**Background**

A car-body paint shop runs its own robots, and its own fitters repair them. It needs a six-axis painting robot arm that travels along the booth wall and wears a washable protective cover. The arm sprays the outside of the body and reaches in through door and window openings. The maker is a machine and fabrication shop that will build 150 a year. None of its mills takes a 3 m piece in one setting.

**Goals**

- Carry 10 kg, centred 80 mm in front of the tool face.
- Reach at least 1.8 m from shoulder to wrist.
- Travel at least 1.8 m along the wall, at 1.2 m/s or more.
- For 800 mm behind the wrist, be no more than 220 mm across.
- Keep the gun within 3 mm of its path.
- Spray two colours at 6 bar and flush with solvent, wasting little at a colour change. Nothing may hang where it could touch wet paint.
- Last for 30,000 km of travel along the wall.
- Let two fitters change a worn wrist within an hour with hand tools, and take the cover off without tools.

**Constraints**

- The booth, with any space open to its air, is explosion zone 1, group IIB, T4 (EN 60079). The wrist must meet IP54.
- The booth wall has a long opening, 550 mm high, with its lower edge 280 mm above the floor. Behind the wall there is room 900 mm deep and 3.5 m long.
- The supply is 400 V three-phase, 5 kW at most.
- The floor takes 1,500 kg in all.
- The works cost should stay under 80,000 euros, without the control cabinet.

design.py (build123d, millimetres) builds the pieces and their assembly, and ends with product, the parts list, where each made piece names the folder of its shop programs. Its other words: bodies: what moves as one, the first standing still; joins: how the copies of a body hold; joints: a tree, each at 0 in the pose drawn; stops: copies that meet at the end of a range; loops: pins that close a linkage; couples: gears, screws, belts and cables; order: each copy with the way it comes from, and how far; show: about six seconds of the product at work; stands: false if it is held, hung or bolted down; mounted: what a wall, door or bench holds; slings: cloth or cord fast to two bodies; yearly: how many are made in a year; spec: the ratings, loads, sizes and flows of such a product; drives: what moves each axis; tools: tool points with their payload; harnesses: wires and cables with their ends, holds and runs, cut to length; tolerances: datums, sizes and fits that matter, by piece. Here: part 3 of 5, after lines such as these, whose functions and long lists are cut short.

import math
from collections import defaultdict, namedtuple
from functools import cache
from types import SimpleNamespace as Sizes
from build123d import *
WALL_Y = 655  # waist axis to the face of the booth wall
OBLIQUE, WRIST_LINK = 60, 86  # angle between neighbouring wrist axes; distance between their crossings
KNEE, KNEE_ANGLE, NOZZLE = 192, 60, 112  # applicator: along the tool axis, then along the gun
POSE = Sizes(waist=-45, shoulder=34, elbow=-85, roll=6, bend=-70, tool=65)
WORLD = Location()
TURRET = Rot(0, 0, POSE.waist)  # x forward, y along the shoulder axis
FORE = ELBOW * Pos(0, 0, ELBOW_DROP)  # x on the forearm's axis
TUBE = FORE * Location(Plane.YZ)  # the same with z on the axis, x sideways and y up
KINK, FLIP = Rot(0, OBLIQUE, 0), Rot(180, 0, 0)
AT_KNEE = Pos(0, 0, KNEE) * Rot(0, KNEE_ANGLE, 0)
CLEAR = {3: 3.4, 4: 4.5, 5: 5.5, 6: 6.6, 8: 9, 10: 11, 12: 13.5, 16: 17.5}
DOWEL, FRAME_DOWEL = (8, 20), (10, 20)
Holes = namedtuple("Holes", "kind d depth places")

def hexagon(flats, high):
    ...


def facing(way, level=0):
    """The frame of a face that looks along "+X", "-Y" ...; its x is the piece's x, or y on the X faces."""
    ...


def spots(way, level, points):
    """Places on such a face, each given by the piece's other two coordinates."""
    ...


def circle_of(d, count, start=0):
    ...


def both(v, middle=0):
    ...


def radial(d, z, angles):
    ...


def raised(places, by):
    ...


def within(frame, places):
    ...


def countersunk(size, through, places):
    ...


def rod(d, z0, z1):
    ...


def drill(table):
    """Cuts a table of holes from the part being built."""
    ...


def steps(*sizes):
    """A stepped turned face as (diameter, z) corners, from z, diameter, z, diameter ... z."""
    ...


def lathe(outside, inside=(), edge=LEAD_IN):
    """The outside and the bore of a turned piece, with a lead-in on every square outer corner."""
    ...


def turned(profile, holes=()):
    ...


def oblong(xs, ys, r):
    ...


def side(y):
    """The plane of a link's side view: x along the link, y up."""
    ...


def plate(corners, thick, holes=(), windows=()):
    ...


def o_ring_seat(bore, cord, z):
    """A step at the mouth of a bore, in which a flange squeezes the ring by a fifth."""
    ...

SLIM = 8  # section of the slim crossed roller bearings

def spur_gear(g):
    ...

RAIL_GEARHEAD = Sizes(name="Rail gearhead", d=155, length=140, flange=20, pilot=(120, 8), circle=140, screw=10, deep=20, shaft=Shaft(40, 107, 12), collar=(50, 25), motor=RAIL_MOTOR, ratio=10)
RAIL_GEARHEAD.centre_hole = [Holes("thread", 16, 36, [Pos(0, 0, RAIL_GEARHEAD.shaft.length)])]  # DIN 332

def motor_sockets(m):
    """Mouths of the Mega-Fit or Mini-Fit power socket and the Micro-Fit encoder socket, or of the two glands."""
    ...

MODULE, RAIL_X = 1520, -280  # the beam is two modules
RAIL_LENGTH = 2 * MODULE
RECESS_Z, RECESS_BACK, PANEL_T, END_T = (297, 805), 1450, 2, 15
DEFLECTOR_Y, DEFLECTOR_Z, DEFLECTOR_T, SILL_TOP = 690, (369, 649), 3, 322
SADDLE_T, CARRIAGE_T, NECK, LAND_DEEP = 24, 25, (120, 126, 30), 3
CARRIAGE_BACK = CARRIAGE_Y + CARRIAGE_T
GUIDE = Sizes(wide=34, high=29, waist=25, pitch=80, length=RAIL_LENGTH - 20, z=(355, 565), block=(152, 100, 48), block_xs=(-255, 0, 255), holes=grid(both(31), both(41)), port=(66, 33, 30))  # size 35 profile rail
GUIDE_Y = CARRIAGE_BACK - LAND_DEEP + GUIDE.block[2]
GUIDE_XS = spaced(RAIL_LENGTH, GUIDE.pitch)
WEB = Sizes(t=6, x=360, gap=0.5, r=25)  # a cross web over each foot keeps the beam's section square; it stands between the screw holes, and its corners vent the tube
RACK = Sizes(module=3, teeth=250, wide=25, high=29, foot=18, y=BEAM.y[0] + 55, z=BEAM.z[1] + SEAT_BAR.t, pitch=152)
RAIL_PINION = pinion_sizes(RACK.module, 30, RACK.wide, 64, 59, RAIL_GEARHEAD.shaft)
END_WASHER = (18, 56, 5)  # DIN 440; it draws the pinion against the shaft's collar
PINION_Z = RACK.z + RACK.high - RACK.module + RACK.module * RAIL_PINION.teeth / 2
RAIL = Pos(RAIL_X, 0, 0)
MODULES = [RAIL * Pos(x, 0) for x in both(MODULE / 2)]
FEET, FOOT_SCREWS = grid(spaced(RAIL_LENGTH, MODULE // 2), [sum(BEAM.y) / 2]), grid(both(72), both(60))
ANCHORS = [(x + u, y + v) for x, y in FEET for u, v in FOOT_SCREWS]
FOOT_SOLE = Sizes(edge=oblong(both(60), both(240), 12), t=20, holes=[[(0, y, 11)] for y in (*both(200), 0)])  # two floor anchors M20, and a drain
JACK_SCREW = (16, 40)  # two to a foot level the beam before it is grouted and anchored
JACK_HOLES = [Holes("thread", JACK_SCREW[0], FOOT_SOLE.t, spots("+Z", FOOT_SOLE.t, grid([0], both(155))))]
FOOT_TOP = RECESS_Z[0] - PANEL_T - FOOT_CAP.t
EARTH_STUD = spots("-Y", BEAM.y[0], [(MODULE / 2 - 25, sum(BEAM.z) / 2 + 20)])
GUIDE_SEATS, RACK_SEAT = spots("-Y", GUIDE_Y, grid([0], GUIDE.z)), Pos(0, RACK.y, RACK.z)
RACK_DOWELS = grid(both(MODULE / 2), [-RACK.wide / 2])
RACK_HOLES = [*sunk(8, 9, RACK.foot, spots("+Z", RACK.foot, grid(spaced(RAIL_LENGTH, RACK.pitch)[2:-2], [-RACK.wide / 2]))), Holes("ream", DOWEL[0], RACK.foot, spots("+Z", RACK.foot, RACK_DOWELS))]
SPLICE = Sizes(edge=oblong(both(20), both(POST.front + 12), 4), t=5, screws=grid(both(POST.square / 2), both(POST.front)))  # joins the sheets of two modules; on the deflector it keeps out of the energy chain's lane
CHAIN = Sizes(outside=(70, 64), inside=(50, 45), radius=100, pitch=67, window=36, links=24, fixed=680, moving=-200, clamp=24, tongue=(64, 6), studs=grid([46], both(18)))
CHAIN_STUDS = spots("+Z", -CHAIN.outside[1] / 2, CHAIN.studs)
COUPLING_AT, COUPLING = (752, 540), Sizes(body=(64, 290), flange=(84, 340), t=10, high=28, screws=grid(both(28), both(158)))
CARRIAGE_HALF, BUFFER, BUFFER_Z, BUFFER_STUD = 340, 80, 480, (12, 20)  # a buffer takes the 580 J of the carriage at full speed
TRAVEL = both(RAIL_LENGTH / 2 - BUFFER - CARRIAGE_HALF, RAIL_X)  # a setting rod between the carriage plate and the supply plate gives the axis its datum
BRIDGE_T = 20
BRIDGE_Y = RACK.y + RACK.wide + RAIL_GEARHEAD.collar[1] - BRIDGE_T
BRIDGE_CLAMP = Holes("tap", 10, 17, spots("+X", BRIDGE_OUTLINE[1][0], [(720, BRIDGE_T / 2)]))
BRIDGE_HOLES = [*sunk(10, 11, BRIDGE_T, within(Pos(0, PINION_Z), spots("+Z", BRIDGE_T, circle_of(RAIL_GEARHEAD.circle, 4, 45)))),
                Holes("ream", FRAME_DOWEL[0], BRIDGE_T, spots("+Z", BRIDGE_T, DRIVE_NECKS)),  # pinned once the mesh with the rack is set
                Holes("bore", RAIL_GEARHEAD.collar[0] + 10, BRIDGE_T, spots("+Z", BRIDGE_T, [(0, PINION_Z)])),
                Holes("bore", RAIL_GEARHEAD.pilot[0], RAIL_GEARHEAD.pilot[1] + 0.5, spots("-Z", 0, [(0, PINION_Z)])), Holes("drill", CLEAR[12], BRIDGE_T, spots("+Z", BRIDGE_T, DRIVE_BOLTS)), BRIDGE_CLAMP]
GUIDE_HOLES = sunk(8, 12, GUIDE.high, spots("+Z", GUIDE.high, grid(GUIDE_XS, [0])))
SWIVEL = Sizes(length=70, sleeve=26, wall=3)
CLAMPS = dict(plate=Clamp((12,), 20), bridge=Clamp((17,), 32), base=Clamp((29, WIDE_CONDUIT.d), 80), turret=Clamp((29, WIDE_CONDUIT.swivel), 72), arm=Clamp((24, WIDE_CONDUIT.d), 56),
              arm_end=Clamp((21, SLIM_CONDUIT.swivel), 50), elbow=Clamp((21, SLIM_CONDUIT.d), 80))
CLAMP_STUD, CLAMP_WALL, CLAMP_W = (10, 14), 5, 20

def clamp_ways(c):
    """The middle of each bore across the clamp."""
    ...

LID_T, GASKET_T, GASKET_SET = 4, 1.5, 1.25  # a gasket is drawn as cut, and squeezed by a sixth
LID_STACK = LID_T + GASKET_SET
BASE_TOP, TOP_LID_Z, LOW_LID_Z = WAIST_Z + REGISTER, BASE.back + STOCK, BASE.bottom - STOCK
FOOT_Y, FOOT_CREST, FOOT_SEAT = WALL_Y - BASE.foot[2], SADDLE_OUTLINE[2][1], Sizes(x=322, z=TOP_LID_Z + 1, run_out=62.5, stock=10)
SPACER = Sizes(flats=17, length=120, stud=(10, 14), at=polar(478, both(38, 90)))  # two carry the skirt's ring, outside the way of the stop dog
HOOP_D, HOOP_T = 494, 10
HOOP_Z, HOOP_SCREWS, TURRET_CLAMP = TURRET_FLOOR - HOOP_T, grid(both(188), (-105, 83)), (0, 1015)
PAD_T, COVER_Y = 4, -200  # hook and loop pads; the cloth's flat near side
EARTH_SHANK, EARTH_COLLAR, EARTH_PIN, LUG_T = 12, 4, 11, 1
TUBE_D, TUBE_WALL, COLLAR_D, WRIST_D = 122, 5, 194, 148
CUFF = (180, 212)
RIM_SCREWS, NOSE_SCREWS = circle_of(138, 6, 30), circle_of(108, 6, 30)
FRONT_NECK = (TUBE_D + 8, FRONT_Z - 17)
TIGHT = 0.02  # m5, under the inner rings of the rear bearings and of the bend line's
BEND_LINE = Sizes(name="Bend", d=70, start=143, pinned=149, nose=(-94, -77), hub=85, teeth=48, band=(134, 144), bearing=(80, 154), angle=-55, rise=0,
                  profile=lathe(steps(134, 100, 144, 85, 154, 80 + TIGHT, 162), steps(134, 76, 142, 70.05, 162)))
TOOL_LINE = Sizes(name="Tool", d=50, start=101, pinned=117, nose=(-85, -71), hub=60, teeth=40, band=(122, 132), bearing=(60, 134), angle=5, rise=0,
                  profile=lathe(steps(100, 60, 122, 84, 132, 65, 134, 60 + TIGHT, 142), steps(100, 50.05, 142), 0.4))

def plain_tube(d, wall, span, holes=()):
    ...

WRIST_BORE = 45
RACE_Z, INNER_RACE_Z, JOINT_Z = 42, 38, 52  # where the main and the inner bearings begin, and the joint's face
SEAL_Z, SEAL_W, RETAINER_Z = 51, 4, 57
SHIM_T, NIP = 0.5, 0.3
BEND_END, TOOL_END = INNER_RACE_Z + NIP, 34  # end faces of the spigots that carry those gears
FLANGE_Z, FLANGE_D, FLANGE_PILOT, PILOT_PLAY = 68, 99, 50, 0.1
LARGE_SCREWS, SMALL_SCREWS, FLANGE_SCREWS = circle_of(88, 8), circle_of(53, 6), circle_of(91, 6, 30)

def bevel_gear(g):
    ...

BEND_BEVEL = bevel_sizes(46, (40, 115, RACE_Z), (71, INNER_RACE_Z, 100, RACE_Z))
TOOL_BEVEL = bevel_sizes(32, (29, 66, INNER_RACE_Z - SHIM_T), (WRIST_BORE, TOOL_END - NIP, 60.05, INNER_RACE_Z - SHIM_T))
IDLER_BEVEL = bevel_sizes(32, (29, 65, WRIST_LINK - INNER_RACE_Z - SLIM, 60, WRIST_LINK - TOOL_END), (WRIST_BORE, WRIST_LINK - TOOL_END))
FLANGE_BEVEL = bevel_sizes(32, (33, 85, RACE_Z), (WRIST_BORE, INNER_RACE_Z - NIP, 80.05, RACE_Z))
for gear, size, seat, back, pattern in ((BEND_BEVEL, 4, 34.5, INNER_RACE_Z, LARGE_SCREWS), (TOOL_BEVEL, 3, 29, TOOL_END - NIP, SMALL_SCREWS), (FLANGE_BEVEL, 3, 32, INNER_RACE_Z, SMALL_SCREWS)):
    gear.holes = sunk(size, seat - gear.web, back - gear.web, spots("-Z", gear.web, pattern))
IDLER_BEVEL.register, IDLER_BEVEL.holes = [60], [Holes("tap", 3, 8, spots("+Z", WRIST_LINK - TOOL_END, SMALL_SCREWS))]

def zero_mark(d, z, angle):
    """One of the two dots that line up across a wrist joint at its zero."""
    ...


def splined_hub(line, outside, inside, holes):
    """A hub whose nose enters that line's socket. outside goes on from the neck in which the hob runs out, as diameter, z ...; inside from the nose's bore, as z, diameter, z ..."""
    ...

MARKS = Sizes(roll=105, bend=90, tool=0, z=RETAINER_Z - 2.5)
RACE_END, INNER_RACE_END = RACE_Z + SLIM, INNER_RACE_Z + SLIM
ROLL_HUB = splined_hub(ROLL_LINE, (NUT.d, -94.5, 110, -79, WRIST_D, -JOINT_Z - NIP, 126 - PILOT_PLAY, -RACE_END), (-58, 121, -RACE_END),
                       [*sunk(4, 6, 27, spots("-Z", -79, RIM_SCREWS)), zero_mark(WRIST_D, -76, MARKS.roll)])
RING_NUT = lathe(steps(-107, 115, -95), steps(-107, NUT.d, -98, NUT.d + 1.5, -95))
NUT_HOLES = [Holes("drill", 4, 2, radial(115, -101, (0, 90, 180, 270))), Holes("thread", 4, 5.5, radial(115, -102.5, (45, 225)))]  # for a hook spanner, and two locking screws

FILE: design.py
BEND_HUB = splined_hub(BEND_LINE, (115, -RACE_END, 110 + TIGHT, -RACE_Z - NIP, 99.9, -BEND_END), (-52, 71, -INNER_RACE_END - SHIM_T, 76, -BEND_END), [Holes("tap", 4, 10, spots("+Z", -BEND_END, LARGE_SCREWS))])
TOOL_HUB = splined_hub(TOOL_LINE, (64, -INNER_RACE_END, 60, -TOOL_END), (-INNER_RACE_END, WRIST_BORE, -TOOL_END), [Holes("tap", 3, 8, spots("+Z", -TOOL_END, SMALL_SCREWS))])
TOOL_FLANGE = lathe(steps(INNER_RACE_Z, 80, RETAINER_Z + 1, FLANGE_D, FLANGE_Z), steps(INNER_RACE_Z, WRIST_BORE, FLANGE_Z - 6, FLANGE_PILOT, FLANGE_Z))
FLANGE_DOWEL = [(-35, 0)]
FLANGE_HOLES = [Holes("tap", 3, 8, spots("-Z", INNER_RACE_Z, SMALL_SCREWS)), Holes("thread", 5, 10, spots("+Z", FLANGE_Z, FLANGE_SCREWS)), Holes("ream", 6, 7, spots("+Z", FLANGE_Z, FLANGE_DOWEL)),
                zero_mark(FLANGE_D, RETAINER_Z + 4, MARKS.tool)]


def retainer(bore, d):
    """Clamps the outer ring of the bearing of that bore, and carries the joint's seal."""
    return lathe(steps(RACE_END, bore + 2 * SLIM - PILOT_PLAY, JOINT_Z + NIP, d, RETAINER_Z), steps(RACE_END, bore + 11, SEAL_Z + SEAL_W, bore + 6, RETAINER_Z), 0.4)


def seal_sleeve(bore):
    """The hardened, ground track of the joint's seal, between the bearing of that bore and its shoulder."""
    return lathe(steps(RACE_END, bore + 5, RETAINER_Z + 1), steps(RACE_END, bore + 0.05, RETAINER_Z + 1), 0.3)


def shim(bore):
    return Sizes(edge=[(0, 0, bore / 2 + SLIM - 0.3)], window=[(0, 0, bore / 2 + 5.3)])


NOSE_D = 120
LARGE_SLEEVE, SMALL_SLEEVE = seal_sleeve(110), seal_sleeve(80)
LARGE_SHIM, SMALL_SHIM, RACE_SHIM, GEAR_SHIM = shim(110), shim(80), shim(60), Sizes(edge=[(0, 0, 33)], window=[(0, 0, 30.2)])
ROLL_RETAINER, BEND_RETAINER, TOOL_RETAINER = retainer(110, WRIST_D), retainer(110, WRIST_D + 6), retainer(80, NOSE_D + 2)
ROLL_RETAINER_HOLES = [Holes("thread", 4, RETAINER_Z - JOINT_Z, spots("+Z", RETAINER_Z, RIM_SCREWS)), zero_mark(WRIST_D, MARKS.z, MARKS.roll - 90)]
BEND_RETAINER_HOLES = [*countersunk(4, RETAINER_Z - JOINT_Z, spots("+Z", RETAINER_Z, RIM_SCREWS)), zero_mark(WRIST_D + 6, MARKS.z, MARKS.bend)]
TOOL_RETAINER_HOLES = [*countersunk(4, RETAINER_Z - JOINT_Z, spots("+Z", RETAINER_Z, NOSE_SCREWS)), zero_mark(NOSE_D + 2, MARKS.z, MARKS.tool)]


def knee(d, start, corner, front, tangent, angle=OBLIQUE):
    """A round bar up z from start, bent toward +x at the corner, and ending so far beyond it."""
    way = Vector(0, 0, 1).rotate(Axis.Y, angle)
    at = Vector(0, 0, corner)
    with BuildPart() as bar:
        with BuildLine():
            Line((0, 0, start), (0, 0, corner - tangent))
            TangentArc((0, 0, corner - tangent), at + way * tangent, tangent=(0, 0, 1))
            Line(at + way * tangent, at + way * front)
        with BuildSketch(Plane.XY.offset(start)):
            Circle(d / 2)
        sweep()
    return bar.part


def bearing_seat(bore, screws, face):
    return [Holes("bore", bore + 2 * SLIM, JOINT_Z - RACE_Z + SHIM_T, [face]), Holes("tap", 4, 11, within(face, spots("+Z", 0, screws)))]


def grease_ports(d, x, z):
    """A fill and a vent port in the cheeks of a wrist body, for its bevel gears."""
    return Holes("thread", 5, 16, spots("+Y", d / 2, [(x, z)]) + spots("-Y", -d / 2, [(x, z)]))


ROLL_PORTS, BEND_PORTS = grease_ports(WRIST_D, 10, -6), grease_ports(NOSE_D, 8, 81)
ROLL_BODY_HOLES = [*bearing_seat(110, RIM_SCREWS, facing("-Z", -JOINT_Z)), *bearing_seat(110, RIM_SCREWS, KINK * Pos(0, 0, JOINT_Z)), ROLL_PORTS]
SPIGOT = [(99.9, RACE_Z + NIP), (110 + TIGHT, RETAINER_Z + 1)]  # diameter, and the z at which it ends
BEND_BODY_HOLES = [*bearing_seat(80, NOSE_SCREWS, Pos(0, 0, WRIST_LINK) * KINK * Pos(0, 0, JOINT_Z)), Holes("bore", 76, SLIM + SHIM_T - NIP, [facing("-Z", BEND_END)]),
                   Holes("bore", 71, 10 - SHIM_T, [facing("-Z", INNER_RACE_END + SHIM_T)]), Holes("tap", 4, 10, spots("-Z", BEND_END, LARGE_SCREWS)), BEND_PORTS, zero_mark(NOSE_D, RETAINER_Z + 4, MARKS.bend)]


def roll_body_outside(stock=0):
    return knee(WRIST_D, -JOINT_Z - stock, 0, JOINT_Z + stock, 45)


def roll_body_room(reach=1):
    return knee(121, -JOINT_Z - reach, 0, JOINT_Z + reach, 37)


def make_roll_body():
    with BuildPart() as body:
        add(roll_body_outside())
        add(roll_body_room(), mode=Mode.SUBTRACT)
        drill(ROLL_BODY_HOLES)
    return body.part


def bend_body_outside(stock=0):
    return knee(NOSE_D, BEND_END - stock, WRIST_LINK, JOINT_Z + stock, 37)


def bend_body_room(reach=1):
    with BuildPart() as room:
        add([knee(91, 55, WRIST_LINK, JOINT_Z + reach, 28), rod(65, INNER_RACE_Z - reach, 56)])
    return room.part


def make_bend_body():
    with BuildPart() as body:
        add(bend_body_outside())
        add(bend_body_room(), mode=Mode.SUBTRACT)
        for d, z in SPIGOT:
            add(rod(NOSE_D + 30, 0, z) - rod(d, 0, z), mode=Mode.SUBTRACT)
        drill(BEND_BODY_HOLES)
    return body.part


LINER = Sizes(d=WRIST_BORE - 0.4, wall=1.4, leg=WRIST_LINK / 2 - 0.5, tangent=22)


@cache
def make_hose_liner():
    with BuildPart() as liner:
        add(knee(LINER.d, -LINER.leg, 0, LINER.leg, LINER.tangent))
        add(knee(LINER.d - 2 * LINER.wall, -LINER.leg - 1, 0, LINER.leg + 1, LINER.tangent), mode=Mode.SUBTRACT)
    return liner.part


@cache
def make_bend_bevel_gear():
    return bevel_gear(BEND_BEVEL)


@cache
def make_tool_bevel_gear():
    return bevel_gear(TOOL_BEVEL)


def make_idler_bevel_gear():
    return bevel_gear(IDLER_BEVEL)


def make_flange_bevel_gear():
    return bevel_gear(FLANGE_BEVEL)


def make_roll_hub():
    return spur_gear(ROLL_HUB)


def make_bend_hub():
    return spur_gear(BEND_HUB)


def make_tool_hub():
    return spur_gear(TOOL_HUB)


def make_ring_nut():
    return turned(RING_NUT, NUT_HOLES)


def make_roll_retainer():
    return turned(ROLL_RETAINER, ROLL_RETAINER_HOLES)


def make_bend_retainer():
    return turned(BEND_RETAINER, BEND_RETAINER_HOLES)


def make_tool_retainer():
    return turned(TOOL_RETAINER, TOOL_RETAINER_HOLES)


def make_large_seal_sleeve():
    return turned(LARGE_SLEEVE)


def make_small_seal_sleeve():
    return turned(SMALL_SLEEVE)


def make_large_shim():
    return plate(LARGE_SHIM.edge, SHIM_T, (), [LARGE_SHIM.window])


def make_small_shim():
    return plate(SMALL_SHIM.edge, SHIM_T, (), [SMALL_SHIM.window])


def make_race_shim():
    return plate(RACE_SHIM.edge, SHIM_T, (), [RACE_SHIM.window])


def make_gear_shim():
    return plate(GEAR_SHIM.edge, SHIM_T, (), [GEAR_SHIM.window])


def make_tool_flange():
    return turned(TOOL_FLANGE, FLANGE_HOLES)


# ---------------------------------------------------------------- applicator
GUN_D, ADAPTER_BORE, ADAPTER_FOOT, GUN_Z, GUN_SPIGOT = 74, 56, (110, 16), 45, (62, 18)
ADAPTER_SEAT = FLANGE_Z + ADAPTER_FOOT[1]
ADAPTER_FLOOR = ADAPTER_SEAT + 1  # the grommet lies flush with it
GUN_SCREWS = within(AT_KNEE, radial(GUN_D, GUN_Z - GUN_SPIGOT[1] / 2, (70, 180, 290)))  # uneven, so that the gun's manifold goes in one way only
WEEP_HOLES = Holes("drill", 4, 11, radial(GUN_D, ADAPTER_FLOOR + 2.5, (0, 180)))  # the conduit and the gun's fittings drain here, at the floor
ADAPTER_HOLES = [*countersunk(5, ADAPTER_FOOT[1], spots("+Z", ADAPTER_SEAT, FLANGE_SCREWS)), Holes("ream", 6, 7, spots("-Z", FLANGE_Z, FLANGE_DOWEL)),
                 Holes("bore", WRIST_BORE, ADAPTER_FLOOR + 6 - FLANGE_Z, [facing("-Z", FLANGE_Z - 5)]), Holes("bore", *GUN_SPIGOT, [AT_KNEE * Pos(0, 0, GUN_Z)]), WEEP_HOLES, *countersunk(4, 7, GUN_SCREWS)]

def gun_adapter_outside(stock=0):
    with BuildPart() as body:
        add(knee(GUN_D, FLANGE_Z, KNEE, GUN_Z + stock, 25, KNEE_ANGLE))
        add(turned(Sizes(outside=steps(FLANGE_Z - 5, FLANGE_PILOT - PILOT_PLAY, FLANGE_Z, ADAPTER_FOOT[0], ADAPTER_SEAT), inside=[])))
    return body.part


def gun_adapter_room(reach=1):
    with BuildPart() as room:
        add([knee(ADAPTER_BORE, ADAPTER_FLOOR, KNEE, GUN_Z + reach, 25, KNEE_ANGLE), rod(WRIST_BORE - 6, FLANGE_Z - 5 - reach, ADAPTER_FLOOR + 1)])
    return room.part


def make_gun_adapter():
    with BuildPart() as adapter:
        add(gun_adapter_outside())
        add(gun_adapter_room(), mode=Mode.SUBTRACT)
        drill(ADAPTER_HOLES)
    return adapter.part


GUN_BACK, CAP_Z, CAP_THREAD = GUN_Z - GUN_SPIGOT[1] + 1, NOZZLE - 16, (38, 7)
GUN_PORTS = dict(paint=(0, 0), spray=(0, 14), trigger=(0, -14))
# The gun is a quick-change one: its manifold stays in the adapter with the hoses, and a ring nut draws the gun onto the manifold's pin and seals
GUN_JOINT = Sizes(collar=50, face=62, flange=(64, 74), neck=(58, 80), thread=68, nut_end=78, pin=(22, 0))
MANIFOLD_THREADS = [Holes("thread", 4, 9, raised(within(AT_KNEE.inverse(), GUN_SCREWS), (GUN_SPIGOT[0] - GUN_D) / 2))]


def make_gun_manifold():
    j = GUN_JOINT
    with BuildPart() as manifold:
        add(turned(lathe(steps(GUN_BACK, GUN_SPIGOT[0] - 0.05, GUN_Z, GUN_D, j.collar, j.thread, j.face))))
        add(Pos(j.pin) * rod(4, j.face, j.face + 5))
        drill([*MANIFOLD_THREADS, Holes("drill", 4, j.face - GUN_BACK, spots("-Z", GUN_BACK, GUN_PORTS.values()))])
    return manifold.part


def make_gun_nut():
    j = GUN_JOINT
    return turned(lathe(steps(j.collar + 1, GUN_D, j.nut_end), steps(j.collar + 1, j.thread, j.flange[1], j.neck[0] + 0.2, j.nut_end)))


def make_spray_gun():
    j = GUN_JOINT
    return turned(lathe([*steps(j.face, *j.flange, *j.neck, GUN_D, 88), (GUN_D - 16, CAP_Z), *steps(CAP_Z, CAP_THREAD[0], CAP_Z + CAP_THREAD[1])]),
                  [Holes("drill", 4, NOZZLE - j.face, spots("-Z", j.face, list(GUN_PORTS.values())[:2])), Holes("drill", 4, 8, spots("-Z", j.face, [GUN_PORTS["trigger"], j.pin]))])


def make_air_cap():
    with BuildPart() as cap:
        add(turned(lathe([*steps(CAP_Z, 46, NOZZLE - 3), (40, NOZZLE)], [*steps(CAP_Z, CAP_THREAD[0], CAP_Z + CAP_THREAD[1]), (4, CAP_Z + CAP_THREAD[1]), (1.4, NOZZLE - 4), (16, NOZZLE - 4), (22, NOZZLE)])))
        drill([Holes("drill", 2, NOZZLE - CAP_Z, spots("+Z", NOZZLE, [GUN_PORTS["spray"], GUN_PORTS["trigger"]]))])
    return cap.part


# ---------------------------------------------------------------- cloth cover
# Its sleeves are cut and sewn from panels of antistatic two-way stretch knit; here each is shaped in one piece on a dummy, without its zip
# Each part of the cover is a sleeve through rings of eight corners, which are joined lengthwise by its creases.
# A fold is (ring, corner, ring, corner, height, width): it runs from the first place to the second, and its width is counted in corners.
CLOTH, HEM_D = 1, HOOP_D + 6
Ring = namedtuple("Ring", "frame corners soft")  # soft: how far from each corner the cloth begins to turn; None makes a circle
# Knife pleats hold the spare cloth: 470 in the jacket, whose front needs 420 with the shoulder at its limit, and 190 in the hood, which needs 140 at the elbow's
# Light elastic tapes inside draw them shut again; these are left out
Pleats = namedtuple("Pleats", "rows count deep plain")  # they begin at the first of two rows of the net; so many plain rows follow them before the second
PLEAT_GAP, PLEAT_STEP = 4, 14


def hoop(frame, d, start):
    return Ring(frame, [(x, y, 0) for x, y in circle_of(d, 8, start)], None)


SKIRT_TOP, SKIRT_NECK = TOP_LID_Z + LID_STACK + PAD_T, HEM_D + 16
# The skirt hangs by its neck from a fixed ring under the hoop, and laps the jacket's turning hem without touching it
HOOK_BAND = Sizes(t=(HEM_D - HOOP_D) / 2, span=both(8, HOOP_T / 2))
SKIRT_RING = Sizes(edge=[(0, 0, SKIRT_NECK / 2 - HOOK_BAND.t)], windows=[[(0, 0, 223)], *([(*at, CLEAR[SPACER.stud[0]] / 2)] for at in SPACER.at)], z=BASE_TOP + SPACER.length)
SPACER_THREAD = [Holes("thread", SPACER.stud[0], 20, [Pos(0, 0, SPACER.length)])]
SKIRT = Sizes(bias=1, frame=WORLD, rows=3, mesh=(4, 6), rings=[
    Ring(WORLD, [(0, 608, SKIRT_TOP), (-398, 608, FOOT_CREST), (-385, 608, 595), (-262, 608, 402), (0, 608, 398), (262, 608, 402), (330, 608, 595), (360, 608, FOOT_CREST)], 40),
    Ring(WORLD, [(0, 420, SKIRT_TOP), (-385, 420, SKIRT_TOP), (-325, 400, 585), (-238, 400, 400), (0, 400, 394), (238, 400, 400), (290, 400, 590), (325, 420, SKIRT_TOP)], 40),
    Ring(WORLD, [(0, 350, 742), (-310, 280, 745), (-225, 150, 562), (-192, 110, 398), (0, 100, 386), (192, 110, 398), (235, 150, 590), (275, 280, 745)], 36),
    Ring(WORLD, [(0, 318, 712), (-262, 236, 722), (-215, 20, 600), (-150, -118, 394), (0, -188, 384), (150, -118, 394), (205, 20, 600), (242, 236, 722)], 60),
    Ring(WORLD, [(0, 298, 698), (-234, 216, 700), (-236, 0, 640), (-158, -140, 470), (0, -205, 440), (146, -140, 470), (218, 0, 640), (222, 216, 700)], 70),
    Ring(WORLD, [(0, 284, 696), (-208, 202, 692), (-262, 0, 680), (-185, -180, 650), (0, -250, 640), (165, -172, 650), (255, 0, 680), (204, 202, 692)], 100),
    hoop(Pos(0, 0, SKIRT_RING.z - 5), SKIRT_NECK, 90),
    hoop(Pos(0, 0, FOOT_CREST), SKIRT_NECK, 90)],
    folds=[(2.3, 1.2, 4.9, 3, 20, 0.22), (4.9, 3, 4, 4.8, 16, 0.22), (1.6, 1.4, 4, 3.9, 20, 0.2), (0.5, 1.65, 4, 2.7, 13, 0.1), (0.5, 1.95, 3.5, 2.85, 12, 0.1), (0.5, 2.35, 3, 3.1, 10, 0.1),
           (0.7, 2.9, 3, 1.9, 12, 0.12), (3.2, 4.1, 4.8, 4.5, 12, 0.16), (1.4, 6.6, 3.8, 5.2, 16, 0.2)])
ZIP = Ring(FORE, [(x, y, -560) for x, y in ((98, COVER_Y), (106, 90), (96, 396), (-25, 396), (-165, 396), (-232, 235), (-228, COVER_Y), (-70, COVER_Y))], 30)
JACKET = Sizes(bias=1, frame=FORE, rows=3, mesh=(4, 6), pleats=Pleats((5, 15), 4, 58, 5), rings=[
    hoop(TURRET * Pos(0, 0, HOOP_Z - 4), HEM_D, -45),
    hoop(TURRET * Pos(0, 0, HOOP_Z + 46), HEM_D, -45),
    Ring(TURRET, [(238, -185, 830), (282, 10, 830), (185, 260, 830), (0, 295, 830), (-205, 225, 830), (-335, 0, 830), (-280, -185, 830), (0, -262, 830)], 90),
    Ring(TURRET, [(255, -195, 930), (270, 50, 930), (200, 396, 935), (0, 400, 930), (-175, 396, 960), (-330, 50, 1010), (-280, -185, 1010), (0, -230, 970)], 80),
    Ring(TURRET, [(275, -200, 1050), (275, 80, 1050), (205, 398, 1030), (0, 400, 1110), (-160, 398, 1220), (-270, 70, 1255), (-195, -175, 1210), (30, -212, 1130)], 60),
    Ring(TURRET, [(344, COVER_Y, 1126), (345, 90, 1125), (325, 396, 1140), (180, 397, 1235), (30, 396, 1315), (-30, 150, 1370), (20, COVER_Y, 1300), (175, COVER_Y, 1215)], 36),
    ZIP],
    folds=[(4.6, 6.2, 4.7, 7.6, 10, 0.25), (3, 4.1, 4.6, 4.7, 14, 0.18)])
JACKET_OPENING = Holes("drill", HEM_D - 40, CLOTH, [JACKET.frame.inverse() * JACKET.rings[0].frame])  # its hem is turned in under the hoop
SEAM = Ring(FORE, [(x, y, -435) for x, y in ((82, COVER_Y), (106, 70), (98, 396), (-15, 396), (-145, 396), (-238, 235), (-238, COVER_Y), (-85, COVER_Y))], 30)
GIRDLE = Sizes(bias=1, frame=FORE, rows=1, mesh=(4, 6), rings=[ZIP, SEAM], folds=[])
HOOD = Sizes(bias=-1, frame=FORE, rows=3, mesh=(4, 6), pleats=Pleats((0, 3), 1, 92, 0), rings=[
    SEAM,
    Ring(FORE, [(78, COVER_Y, -322), (134, 0, -322), (106, 396, -322), (-5, 396, -300), (-130, 396, -290), (-185, 160, -290), (-178, -150, -320), (-112, COVER_Y, -274)], 30),
    Ring(FORE, [(140, -140, -215), (162, 160, -225), (114, 396, -200), (10, 396, -130), (-105, 390, -130), (-135, 110, -90), (-128, -135, -110), (-10, -160, -150)], 36),
    Ring(FORE, [(166, -130, -170), (176, 20, -175), (150, 270, -150), (70, 300, -40), (-100, 160, 100), (-104, 40, 62), (-92, -127, -18), (70, -135, -70)], 36),
    Ring(FORE, [(180, -122, -152), (184, 10, -155), (172, 170, -142), (140, 190, -10), (70, 150, 106), (84, 0, 106), (76, -128, 82), (140, -130, -20)], 36),
    Ring(FORE, [(184, -108, -138), (186, 0, -142), (184, 128, -132), (182, 142, 0), (176, 122, 92), (168, 0, 108), (176, -118, 90), (180, -124, 0)], 50),
    hoop(TUBE * Pos(0, 0, CUFF[0] + 8), COLLAR_D, 225),
    hoop(TUBE * Pos(0, 0, CUFF[1]), COLLAR_D, 225)],
    folds=[(1, 7.8, 4.5, 6.75, 13, 0.1), (1, 8.1, 4.5, 7.05, 11, 0.1), (2, 8.1, 4.5, 7.35, 8, 0.1), (2, 7.1, 4.5, 6.35, 8, 0.12), (1, 1.1, 4, 0.2, 10, 0.14), (0.5, 3.4, 3.5, 2.5, 12, 0.16)])


WRAP = Sizes(bias=1, frame=WORLD, rows=3, mesh=(2, 3), rings=[
    *(hoop(Pos(0, 0, z), WRIST_D, 0) for z in (-77, -56)),
    *(hoop(Pos(78, 0, -45) * Rot(0, angle, 0) * Pos(-79, 0, 0), WRIST_D + 3, 0) for angle in (6, 22, 38, 54)),
    hoop(KINK * Pos(0, 0, JOINT_Z - 1), WRIST_D, 0)],
    folds=[(0.3, 1.5, 1.3, 4.5, 5, 0.3), (1.2, 3.5, 0.4, 6.5, 5, 0.3), (1.2, 1.4, 3.2, 4.2, 8, 0.3), (1.2, 6.6, 2.6, 3.2, 8, 0.3),
           (3.4, 1.6, 4.6, 4.6, 6, 0.3), (3, 6.2, 5.2, 3.6, 7, 0.3), (5.2, 1.5, 5.4, 4, 4, 0.25), (4.8, 6.6, 5.5, 4.4, 4, 0.25)])
BAND_T, PAD = 1, oblong(both(120), both(50), 5)
TAPE_W, TAPE_T = 25, 0.4


def ring_points(ring, on_corner, on_side):
    """Points round a ring, as many from each corner to the next."""
    corners, each = [Vector(c) for c in ring.corners], on_corner + on_side
    if ring.soft is None:
        line = [corners[0].rotate(Axis.Z, 45 * k / each) / math.cos(math.pi / 8 / each) for k in range(8 * each)]
    else:
        ends = [[c + (o - c).normalized() * min(ring.soft, 0.35 * (o - c).length) for o in (corners[k - 1], corners[(k + 1) % 8])] for k, c in enumerate(corners)]
        line = []
        for k, c in enumerate(corners):
            (a, b), following = ends[k], ends[(k + 1) % 8][0]
            line += [a * (1 - t) ** 2 + c * (2 * t * (1 - t)) + b * t * t for t in (i / on_corner for i in range(on_corner))]
            line += [b + (following - b) * (i / on_side) for i in range(on_side)]
        line = line[on_corner // 2:] + line[:on_corner // 2]
    return [(ring.frame * Pos(p)).position for p in line]


def outward(net):
    """The cloth's normal at each point of a net; at both hems it lies in the hem's plane."""
    normals = []
    for i, row in enumerate(net):
        middle = sum(row, Vector()) / len(row)
        axis = (row[0] - middle).cross(row[len(row) // 4] - middle)
        ahead = [axis] * len(row) if i in (0, len(net) - 1) else [(b - p).normalized() + (p - a).normalized() for a, p, b in zip(net[i - 1], row, net[i + 1])]
        around = [(b - p).normalized() + (p - a).normalized() for a, p, b in zip(row[-1:] + row[:-1], row, row[1:] + row[:1])]
        normals.append([u.cross(v).normalized() for u, v in zip(around, ahead)])
    return normals


def pleated(net, pleats):
    """The net with its pleats: in each the cloth runs on, back over itself, and on again."""
    (first, last), pitch = pleats.rows, pleats.deep + PLEAT_STEP
    creases = [PLEAT_STEP / 2 + k * pitch + along for k in range(pleats.count) for along in (0, pleats.deep)]
    lines = [Wire.make_polygon(line, close=False) for line in zip(*net[first:last + 1])]
    rows = [[line @ (crease / line.length) for line in lines] for crease in creases]
    plain = [[line @ (1 - (1 - creases[-1] / line.length) * k / (pleats.plain + 1)) for line in lines] for k in range(pleats.plain, 0, -1)]
    normals = outward([net[first], *rows, *plain, net[last]])[1:]
    turns = [(2 * k + end, layer) for k in range(pleats.count) for layer, ends in enumerate(((0, 1), (1, 0), (0, 1))) for end in ends]
    return [*net[:first + 1], *([p + n * (layer * PLEAT_GAP) for p, n in zip(rows[i], normals[i])] for i, layer in turns), *plain, *net[last:]]


def draped(sleeve):
    """The net of the cloth's inner face: rows on curves that never overshoot the rings, raised where the folds run."""
    frame = sleeve.rings[1].frame
    rings = [[(frame.inverse() * Pos(p)).position for p in ring_points(r, *sleeve.mesh)] for r in sleeve.rings]
    rates = [[q - p for p, q in zip(a, b)] for a, b in zip(rings, rings[1:])]
    slopes = [rates[0], *([Vector(*(2 * u * v / (u + v) if u * v > 1e-9 else 0 for u, v in zip(p, q))) for p, q in zip(a, b)] for a, b in zip(rates, rates[1:])), rates[-1]]
    net = []
    for i in range(sleeve.rows * len(rates) + 1):
        k = min(i // sleeve.rows, len(rates) - 1)
        t = i / sleeve.rows - k
        row = [a * ((1 + 2 * t) * (1 - t) ** 2) + p * (t * (1 - t) ** 2) + b * (t * t * (3 - 2 * t)) + q * (t * t * (t - 1)) for a, b, p, q in zip(rings[k], rings[k + 1], slopes[k], slopes[k + 1])]
        net.append([(sleeve.frame.inverse() * frame * Pos(p)).position for p in row])

    def rise(ring, corner):
        total = 0
        for ring0, corner0, ring1, corner1, height, width in sleeve.folds:
            way, here = Vector(ring1 - ring0, corner1 - corner0), Vector(ring - ring0, (corner - corner0 + 4) % 8 - 4)
            t = here.dot(way) / way.dot(way)
            if 0 < t < 1:
                total += height * math.sin(math.pi * t) * math.exp(-((here - way * t).length / width) ** 2)
        return total
    net = [[p + n * rise(i / sleeve.rows, k / sum(sleeve.mesh)) for k, (p, n) in enumerate(zip(*pair))] for i, pair in enumerate(zip(net, outward(net)))]
    return pleated(net, sleeve.pleats) if hasattr(sleeve, "pleats") else net


def returns(sleeve):
    """The strips of a sleeve's net that run back inside its pleats."""
    return [sleeve.pleats.rows[0] + 3 + 6 * k for k in range(sleeve.pleats.count)] if hasattr(sleeve, "pleats") else []


def panels(net, bias=1, back=()):
    """The faces between the rows of a net; bias is the hand of the creases, which changes in the strips that run back."""
    hands = [-bias if i in back else bias for i in range(len(net))]
    strips = [(a[::hand], b[::hand], hand) for a, b, hand in zip(net, net[1:], hands)]
    return [Face(Wire.make_polygon(three[::hand])) for a, b, hand in strips for k in range(len(a)) for three in ((a[k - 1], a[k], b[k]), (a[k - 1], b[k], b[k - 1]))]


def cloth(sleeve, opening=None):
    """A sleeve; with an opening, its first hem is turned in that far."""
    inner = draped(sleeve)
    outer = [[p + n * CLOTH for p, n in zip(*pair)] for pair in zip(inner, outward(inner))]
    hem = panels([inner[0], outer[0]])
    if opening:
        edge = [(opening.places[0] * Pos(p)).position for p in circle_of(opening.d, 48)]
        fold, lower_edge = ([p - opening.places[0].z_axis.direction * CLOTH for p in row] for row in (outer[0], edge))
        hem = [*panels([fold, outer[0]]), *panels([lower_edge, edge]), *(Face(Wire.make_polygon(row), [Wire.make_polygon(rim)]) for row, rim in ((inner[0], edge), (fold, lower_edge)))]
    with BuildPart() as piece:
        add(Solid(Shell([*(face for net in (outer, inner) for face in panels(net, sleeve.bias, returns(sleeve))), *hem, *panels([inner[-1], outer[-1]])])), clean=False)
    return piece.part


def make_cover_skirt():
    return cloth(SKIRT)


def make_cover_jacket():
    return cloth(JACKET, JACKET_OPENING)


def make_cover_hood():
    return cloth(HOOD)


def make_cover_girdle():
    return cloth(GIRDLE)


def make_wrist_wrap():
    return cloth(WRAP)


def make_hem_band():
    return plain_tube(HEM_D, HOOK_BAND.t, HOOK_BAND.span)


def make_neck_band():
    return plain_tube(SKIRT_NECK, HOOK_BAND.t, HOOK_BAND.span)


def make_skirt_ring():
    return plate(SKIRT_RING.edge, HOOP_T, (), SKIRT_RING.windows)


def make_ring_spacer():
    with BuildPart() as spacer:
        add([hexagon(SPACER.flats, SPACER.length), rod(SPACER.stud[0], -SPACER.stud[1], 0)])
        drill(SPACER_THREAD)
    return spacer.part


def make_cover_pad():
    return plate(PAD, PAD_T)


def make_cuff():
    over, end = COLLAR_D + 2 * CLOTH + 0.2, CUFF[1] + 10
    return turned(Sizes(outside=[*steps(CUFF[0] + 9, over + 2 * BAND_T, CUFF[1] + 1), (COLLAR_D + 2 * BAND_T, end)], inside=steps(CUFF[0] + 9, over, CUFF[1], COLLAR_D, end)))


def make_collar_tape():
    neck, end = FRONT_NECK
    return plain_tube(neck + 2 * TAPE_T, TAPE_T, (end - TAPE_W - 2, end - 2))


# ---------------------------------------------------------------- assembly: places, bodies, joins and order
PLACES, BODIES, JOINS, ORDER = defaultdict(list), defaultdict(list), [], []
JOINTS, COUPLES, LOOPS, MOTORS, HOLDS, CONDUIT_HOLDS, EARTHS = [], [], [], {}, {}, {}, {}
LOCKED = ", thread lock"  # for screws that are too short to keep their preload


def xyz(v):
    return [round(c, 6) for c in v]


def point(place):
    return xyz(place.position)


def way(place, sign=1):
    return xyz(place.z_axis.direction * math.copysign(1, sign))


class Bench:
    """A sub-assembly. Each piece comes in along its own z: from above if travel is positive, else from below."""

    def __init__(self, name, body):
        self.name, self.body, self.steps = name, body, []

    def copy(self, piece, place, body=None, **joins):
        PLACES[piece].append(place)
        name = f"{piece}-{len(PLACES[piece])}"
        BODIES[body or self.body].append(name)
        JOINS.extend([name, other, how] for how, other in joins.items())
        return name

    def step(self, names, place, travel):
        self.steps.append({"put": names, "from": way(place, travel), "travel": abs(travel)} if self.steps else {"put": names})

    def put_all(self, piece, places, travel=60, body=None, **joins):
        batches = defaultdict(list)
        for place in places:
            batches[tuple(way(place))].append(place)
        for batch in batches.values():
            names = [self.copy(piece, place, body, **joins) for place in batch]
            self.step(names, batch[0], travel)
        return names

    def put(self, piece, place, travel=60, body=None, **joins):
        return self.put_all(piece, [place], travel, body, **joins)[0]

    def screws(self, d, length, places, seat=0, kind="Cap", body=None):
        return self.put_all(f"{kind} screw M{d}x{length}" + LOCKED * (length < 3 * d), raised(places, seat), length + 2, body)

    def seated(self, d, length, frame, counterbores, body=None):
        return self.screws(d, length, within(frame, counterbores.places), -counterbores.depth, body=body)

    def one_by_one(self):
        """Splits the last step, whose pieces stand round a neck."""
        step = self.steps.pop()
        self.steps += [step | {"put": [name]} for name in step["put"]]

    def unit(self, name, place, travel, **parts):
        """A bought unit; each part is given its body, or its body and its turn about the unit's axis."""
        parts = {part: given if isinstance(given, tuple) else (given, 0) for part, given in parts.items()}
        names = {part: self.copy(f"{name} {part}", place * Rot(0, 0, turn), body) for part, (body, turn) in parts.items()}
        self.step(list(names.values()), place, travel)
        return Sizes(**names)

    def mount(self, other, place, travel):
        ORDER.append({"group": other.name, "steps": other.steps})
        self.step([f"@{other.name}"], place, travel)

    def dress(self, piece, place, body, how="tied", **joins):
        self.steps.append({"put": [self.copy(piece, place, body, **joins)], "in_place": how})
        return self.steps[-1]["put"][0]

    def lead_in(self, piece, place, *moves):
        """A piece that comes in by several moves, which are given outward in its own frame."""
        self.steps.append({"put": [self.copy(piece, place)], "path": [xyz((place * Pos(move)).position - place.position) for move in moves]})
        return self.steps[-1]["put"][0]

    def clamp(self, name, place, *moves):
        """Gives the place of its last bore, with z along it."""
        c = CLAMPS[name]
        copy = self.lead_in("Cable clamp " + "x".join(f"{size:.0f}" for size in (*c.bores, c.reach)), place, (0, 0, CLAMP_STUD[1] + 4), *moves)
        for holds, y in zip((HOLDS, CONDUIT_HOLDS), clamp_ways(c)):
            bore = place * Pos(0, y, c.reach) * facing("+X")
            holds[name] = {"by": copy, "at": point(bore), "along": way(bore)}
        return bore

    def swivel(self, name, conduit, bore, *moves):
        """Lays a swivel into that clamp, which grips the +z end of its case."""
        place, unit = bore * Pos(0, 0, (CLAMP_W - SWIVEL.length) / 2), f"Conduit swivel {conduit.bore}"
        case = self.lead_in(f"{unit} case", place, *moves)
        self.steps[-1]["put"] += [self.copy(f"{unit} sleeve", place * end) for end in (WORLD, FLIP)]
        JOINS.append([case, CONDUIT_HOLDS[name]["by"], "clamp"])
        CONDUIT_HOLDS[name] |= {"by": case, "at": point(place)}

    def dowels(self, pin, places, into, body=None):
        """Presses dowels half-way into that copy."""
        self.put_all(PIN(*pin), raised(places, -pin[1] / 2), 2 * pin[1], body, press=into)

    def earth(self, name, place, *moves):
        """An earth stud; its wire leaves along the place's x."""
        EARTHS[name] = self.lead_in("Earth stud", place, (0, 0, 18), *moves), place * Pos(0, 0, EARTH_COLLAR) * Rot(0, 90, 180)
        self.lead_in("Earth nut", place * Pos(0, 0, EARTH_COLLAR + LUG_T), (0, 0, 14), *moves)

    def studs(self, sheet, place, copy):
        """Presses clinch studs into the last holes of a folded sheet."""
        self.put_all("Clinch stud", within(place, raised(sheet.holes[-1].places, -sheet.t)), -20, press=copy)

    def chain_end(self, name, place):
        copy = self.put("Chain end", place, 20)
        self.put_all("Lock nut", within(place, raised(CHAIN_STUDS, CHAIN.tongue[1])), 12)
        HOLDS[name] = {"by": copy, "at": point(place * Pos(CHAIN.clamp / 2, 0)), "along": [-1, 0, 0]}

    def seal(self, seat, bore, cord, z):
        self.put(f"O-ring {bore}x{cord}", seat * Pos(0, 0, z - o_ring_seat(bore, cord, z).depth / 2), 20 - z)

    def lid(self, name, lid, face, body, fitted=None):
        self.put(f"{name} gasket", face, 30, body)
        if fitted:
            self.mount(fitted, face, 130)
        else:
            self.put(f"{name} lid", face * Pos(0, 0, GASKET_SET), 30, body)
        self.screws(6, 16, within(face, spots("+Z", LID_STACK, lid.screws)), kind="Button", body=body)

    def pinion(self, piece, g, place, travel, body):
        name = self.put(piece, place, travel, body)
        self.screws(*g.screw, within(place, radial(g.shaft.d + 2 * g.screw[1], g.screw_z, [120])), kind="Set", body=body)
        return name

    def motor(self, axis, m, place, turn):
        parts = self.unit(m.name, place, -70, case=(self.body, MOTOR_TURN[axis]), rotor=(f"{axis} rotor", turn))
        MOTORS[axis] = Sizes(case=parts.case, rotor=parts.rotor, sockets=within(place * Rot(0, 0, MOTOR_TURN[axis]), motor_sockets(m)))

    def motor_screws(self, m, place):
        self.screws(*m.screw, within(place, spots("-Z", -m.flange, circle_of(m.circle, 4, 45))))

    def gearhead(self, axis, g, place, turn):
        parts = self.unit(g.name, place, -80, case=self.body, input=f"{axis} rotor", output=(f"{axis} pinion", turn))
        hinge(f"{axis} pinion", self.body, place)
        hinge(f"{axis} rotor", self.body, place)
        couple(f"{axis} rotor", f"{axis} pinion", g.ratio, parts.input, parts.output, unit=True)

    def gearhead_motor(self, axis, g, place):
        self.motor(axis, g.motor, place * Pos(0, 0, -g.length), 0)
        self.motor_screws(g.motor, place * Pos(0, 0, -g.length))


def hinge(name, on, place, moves=None, limits=None):
    more = {}
    if limits:
        more = {"range": [end - getattr(POSE, name) for end in limits],
                "after": {other: 0 for other in ("travel", *vars(POSE)) if other != name}}
    JOINTS.append({"name": name, "type": "hinge", "on": on, "moves": moves or name, "at": point(place), "axis": way(place), **more})


def couple(follows, drive, ratio, *between, **more):
    COUPLES.append({"follows": follows, "drive": drive, "ratio": ratio, "between": list(between), **more})


def in_mesh(wheel_teeth, wheel_turn, pinion_teeth, toward):
    """The turn of a pinion that lies in that direction from its wheel."""
    return toward + 180 + ((toward - wheel_turn) * wheel_teeth + 180) / pinion_teeth


PIN = "Dowel {}x{}".format  # m6 in H7 is a tap fit rather than a press; each is captive once its joint is shut


def fit_rail_drive():
    face = Pos(0, 0, PINION_Z) * Location(side(BRIDGE_Y + BRIDGE_T))
    radius = RACK.module * RAIL_PINION.teeth / 2
    turn = math.degrees(RAIL_X / radius) - 90
    bench, bridge = Bench("rail drive", "carriage"), Location(side(BRIDGE_Y + BRIDGE_T))
    bench.put("Gearhead bridge", bridge)
    bench.clamp("bridge", bridge * BRIDGE_CLAMP.places[0] * Rot(0, 0, -90))
    bench.gearhead("travel", RAIL_GEARHEAD, face, turn)
    bench.seated(10, 25, bridge, BRIDGE_HOLES[1])
    teeth = face * Rot(0, 0, turn) * Pos(0, 0, face.position.Y - RACK.y)
    pinion, end = bench.put("Rail pinion", teeth * FLIP, -90, "travel pinion"), teeth * Pos(0, 0, -2 * RAIL_PINION.screw_z)
    bench.put("End washer", end, 20, "travel pinion")
    bench.screws(16, 40, [end], END_WASHER[2], body="travel pinion")
    bench.gearhead_motor("travel", RAIL_GEARHEAD, face)
    couple("travel pinion", "travel", -math.degrees(1 / radius), pinion, "Rack-1")
    return bench


def spliced(piece, sheet, middle, splices, studded):
    """Joins the sheets of both modules; gives the pair, and the places of the screws at its far ends."""
    pair, halves = Bench(f"{piece.lower()}s", "rail"), [RAIL * Pos(x, 0) for x in both(middle)]
    screws = sorted((p for half in halves for p in within(half, sheet.holes[0].places)), key=lambda p: abs(p.position.X - RAIL_X))
    for half, copy in zip(halves[:studded], pair.put_all(piece, halves)):
        pair.studs(sheet, half, copy)
    pair.put_all("Splice bar", within(RAIL, splices), 30)
    pair.screws(6, DEFLECTOR_T + SPLICE.t, screws[:len(screws) // 2], kind="Button")
    return pair, screws[len(screws) // 2:]


def fit_feet(site):
    for k, at in enumerate(FEET, 1):
        foot, place = Bench(f"foot {k}", "rail"), RAIL * Pos(at)
        tube = foot.put("Foot tube", place, 20, weld=foot.put("Foot sole", place))
        foot.put("Foot cap", place * Pos(0, 0, FOOT_TOP), 20, weld=tube)
        foot.screws(*JACK_SCREW, within(place, JACK_HOLES[0].places), JACK_SCREW[1] - FOOT_SOLE.t, "Set")
        site.mount(foot, place, -20)
    site.screws(12, 30, within(RAIL, spots("-Z", FOOT_TOP, ANCHORS)))


def fit_beam(site, name, module, **joins):
    """A web slides in from each end, and is MAG welded all round from that end before the beams are joined."""
    bench = Bench(f"{name} beam", "rail")
    beam = bench.put("Rail beam", module, **joins)
    for x, end in zip(both(WEB.x), both(MODULE / 2)):
        bench.put("Beam web", module * Pos(0, 0, -WEB.gap) * facing("+X", x - WEB.t / 2), end, weld=beam)
    site.mount(bench, module, 320)
    return beam


def fit_rail(site):
    """The two beams and their six bars are MAG welded and stress-relieved; the seats are then milled and tapped, and the end plates welded on last."""
    # the weldment is longer than the mill's travel: it is moved on by one module and clocked in on the finished seats
    left = fit_beam(site, "left", MODULES[0])
    right = fit_beam(site, "right", MODULES[1], weld=left)
    rack_bars = []
    for module, beam in zip(MODULES, (left, right)):
        site.put_all("Guide bar", within(module, GUIDE_SEATS), 30, weld=beam)
        rack_bars.append(site.put("Rack bar", module * RACK_SEAT, 30, weld=beam))
    ends = [RAIL * facing("+X", RAIL_LENGTH / 2), RAIL * facing("+X", -RAIL_LENGTH / 2 - END_T)]
    site.put("Supply plate", ends[0], 30, weld=right)
    site.put("End plate", ends[1], -30, weld=left)
    site.put_all("Rail sill", MODULES, -60)
    fit_feet(site)
    rack = RAIL * RACK_SEAT
    site.put("Rack", rack)
    site.seated(8, 20, rack, RACK_HOLES[1])
    for at, bar in zip(RACK_DOWELS, rack_bars):
        site.dowels(DOWEL, [rack * Pos(at)], bar)
    for seat in GUIDE_SEATS:
        blocks = [site.copy("Rail block", seat * Pos(x, 0), "carriage") for x in GUIDE.block_xs]
        site.step([site.copy("Profile rail", RAIL * seat), *blocks], seat, 60)
        screws = site.seated(8, 30, RAIL * seat, GUIDE_HOLES[1])
        covered = [name for name, x in zip(screws, GUIDE_XS) if abs(RAIL_X + x) < CARRIAGE_HALF + GUIDE.pitch / 2]
        step = site.steps.pop()
        site.steps += [step | {"put": [name for name in screws if name not in covered]}, step | {"put": covered, "aside": dict.fromkeys(blocks, [2 * CARRIAGE_HALF + GUIDE.pitch, 0, 0])}]
    site.earth("rail", MODULES[1] * EARTH_STUD[0] * Rot(0, 0, -90))
    site.put("Supply coupling", SUPPLY, 30)
    site.screws(6, 20, within(SUPPLY, spots("+Z", COUPLING.t, COUPLING.screws)))
    JOINTS.append({"name": "travel", "type": "slide", "on": "rail", "moves": "carriage", "at": [0, GUIDE_Y - GUIDE.high / 2, GUIDE.z[0]], "axis": [1, 0, 0], "range": list(TRAVEL)})


CARRIAGE, SADDLE = Location(side(CARRIAGE_BACK)), Location(side(WALL_Y + SADDLE_T))
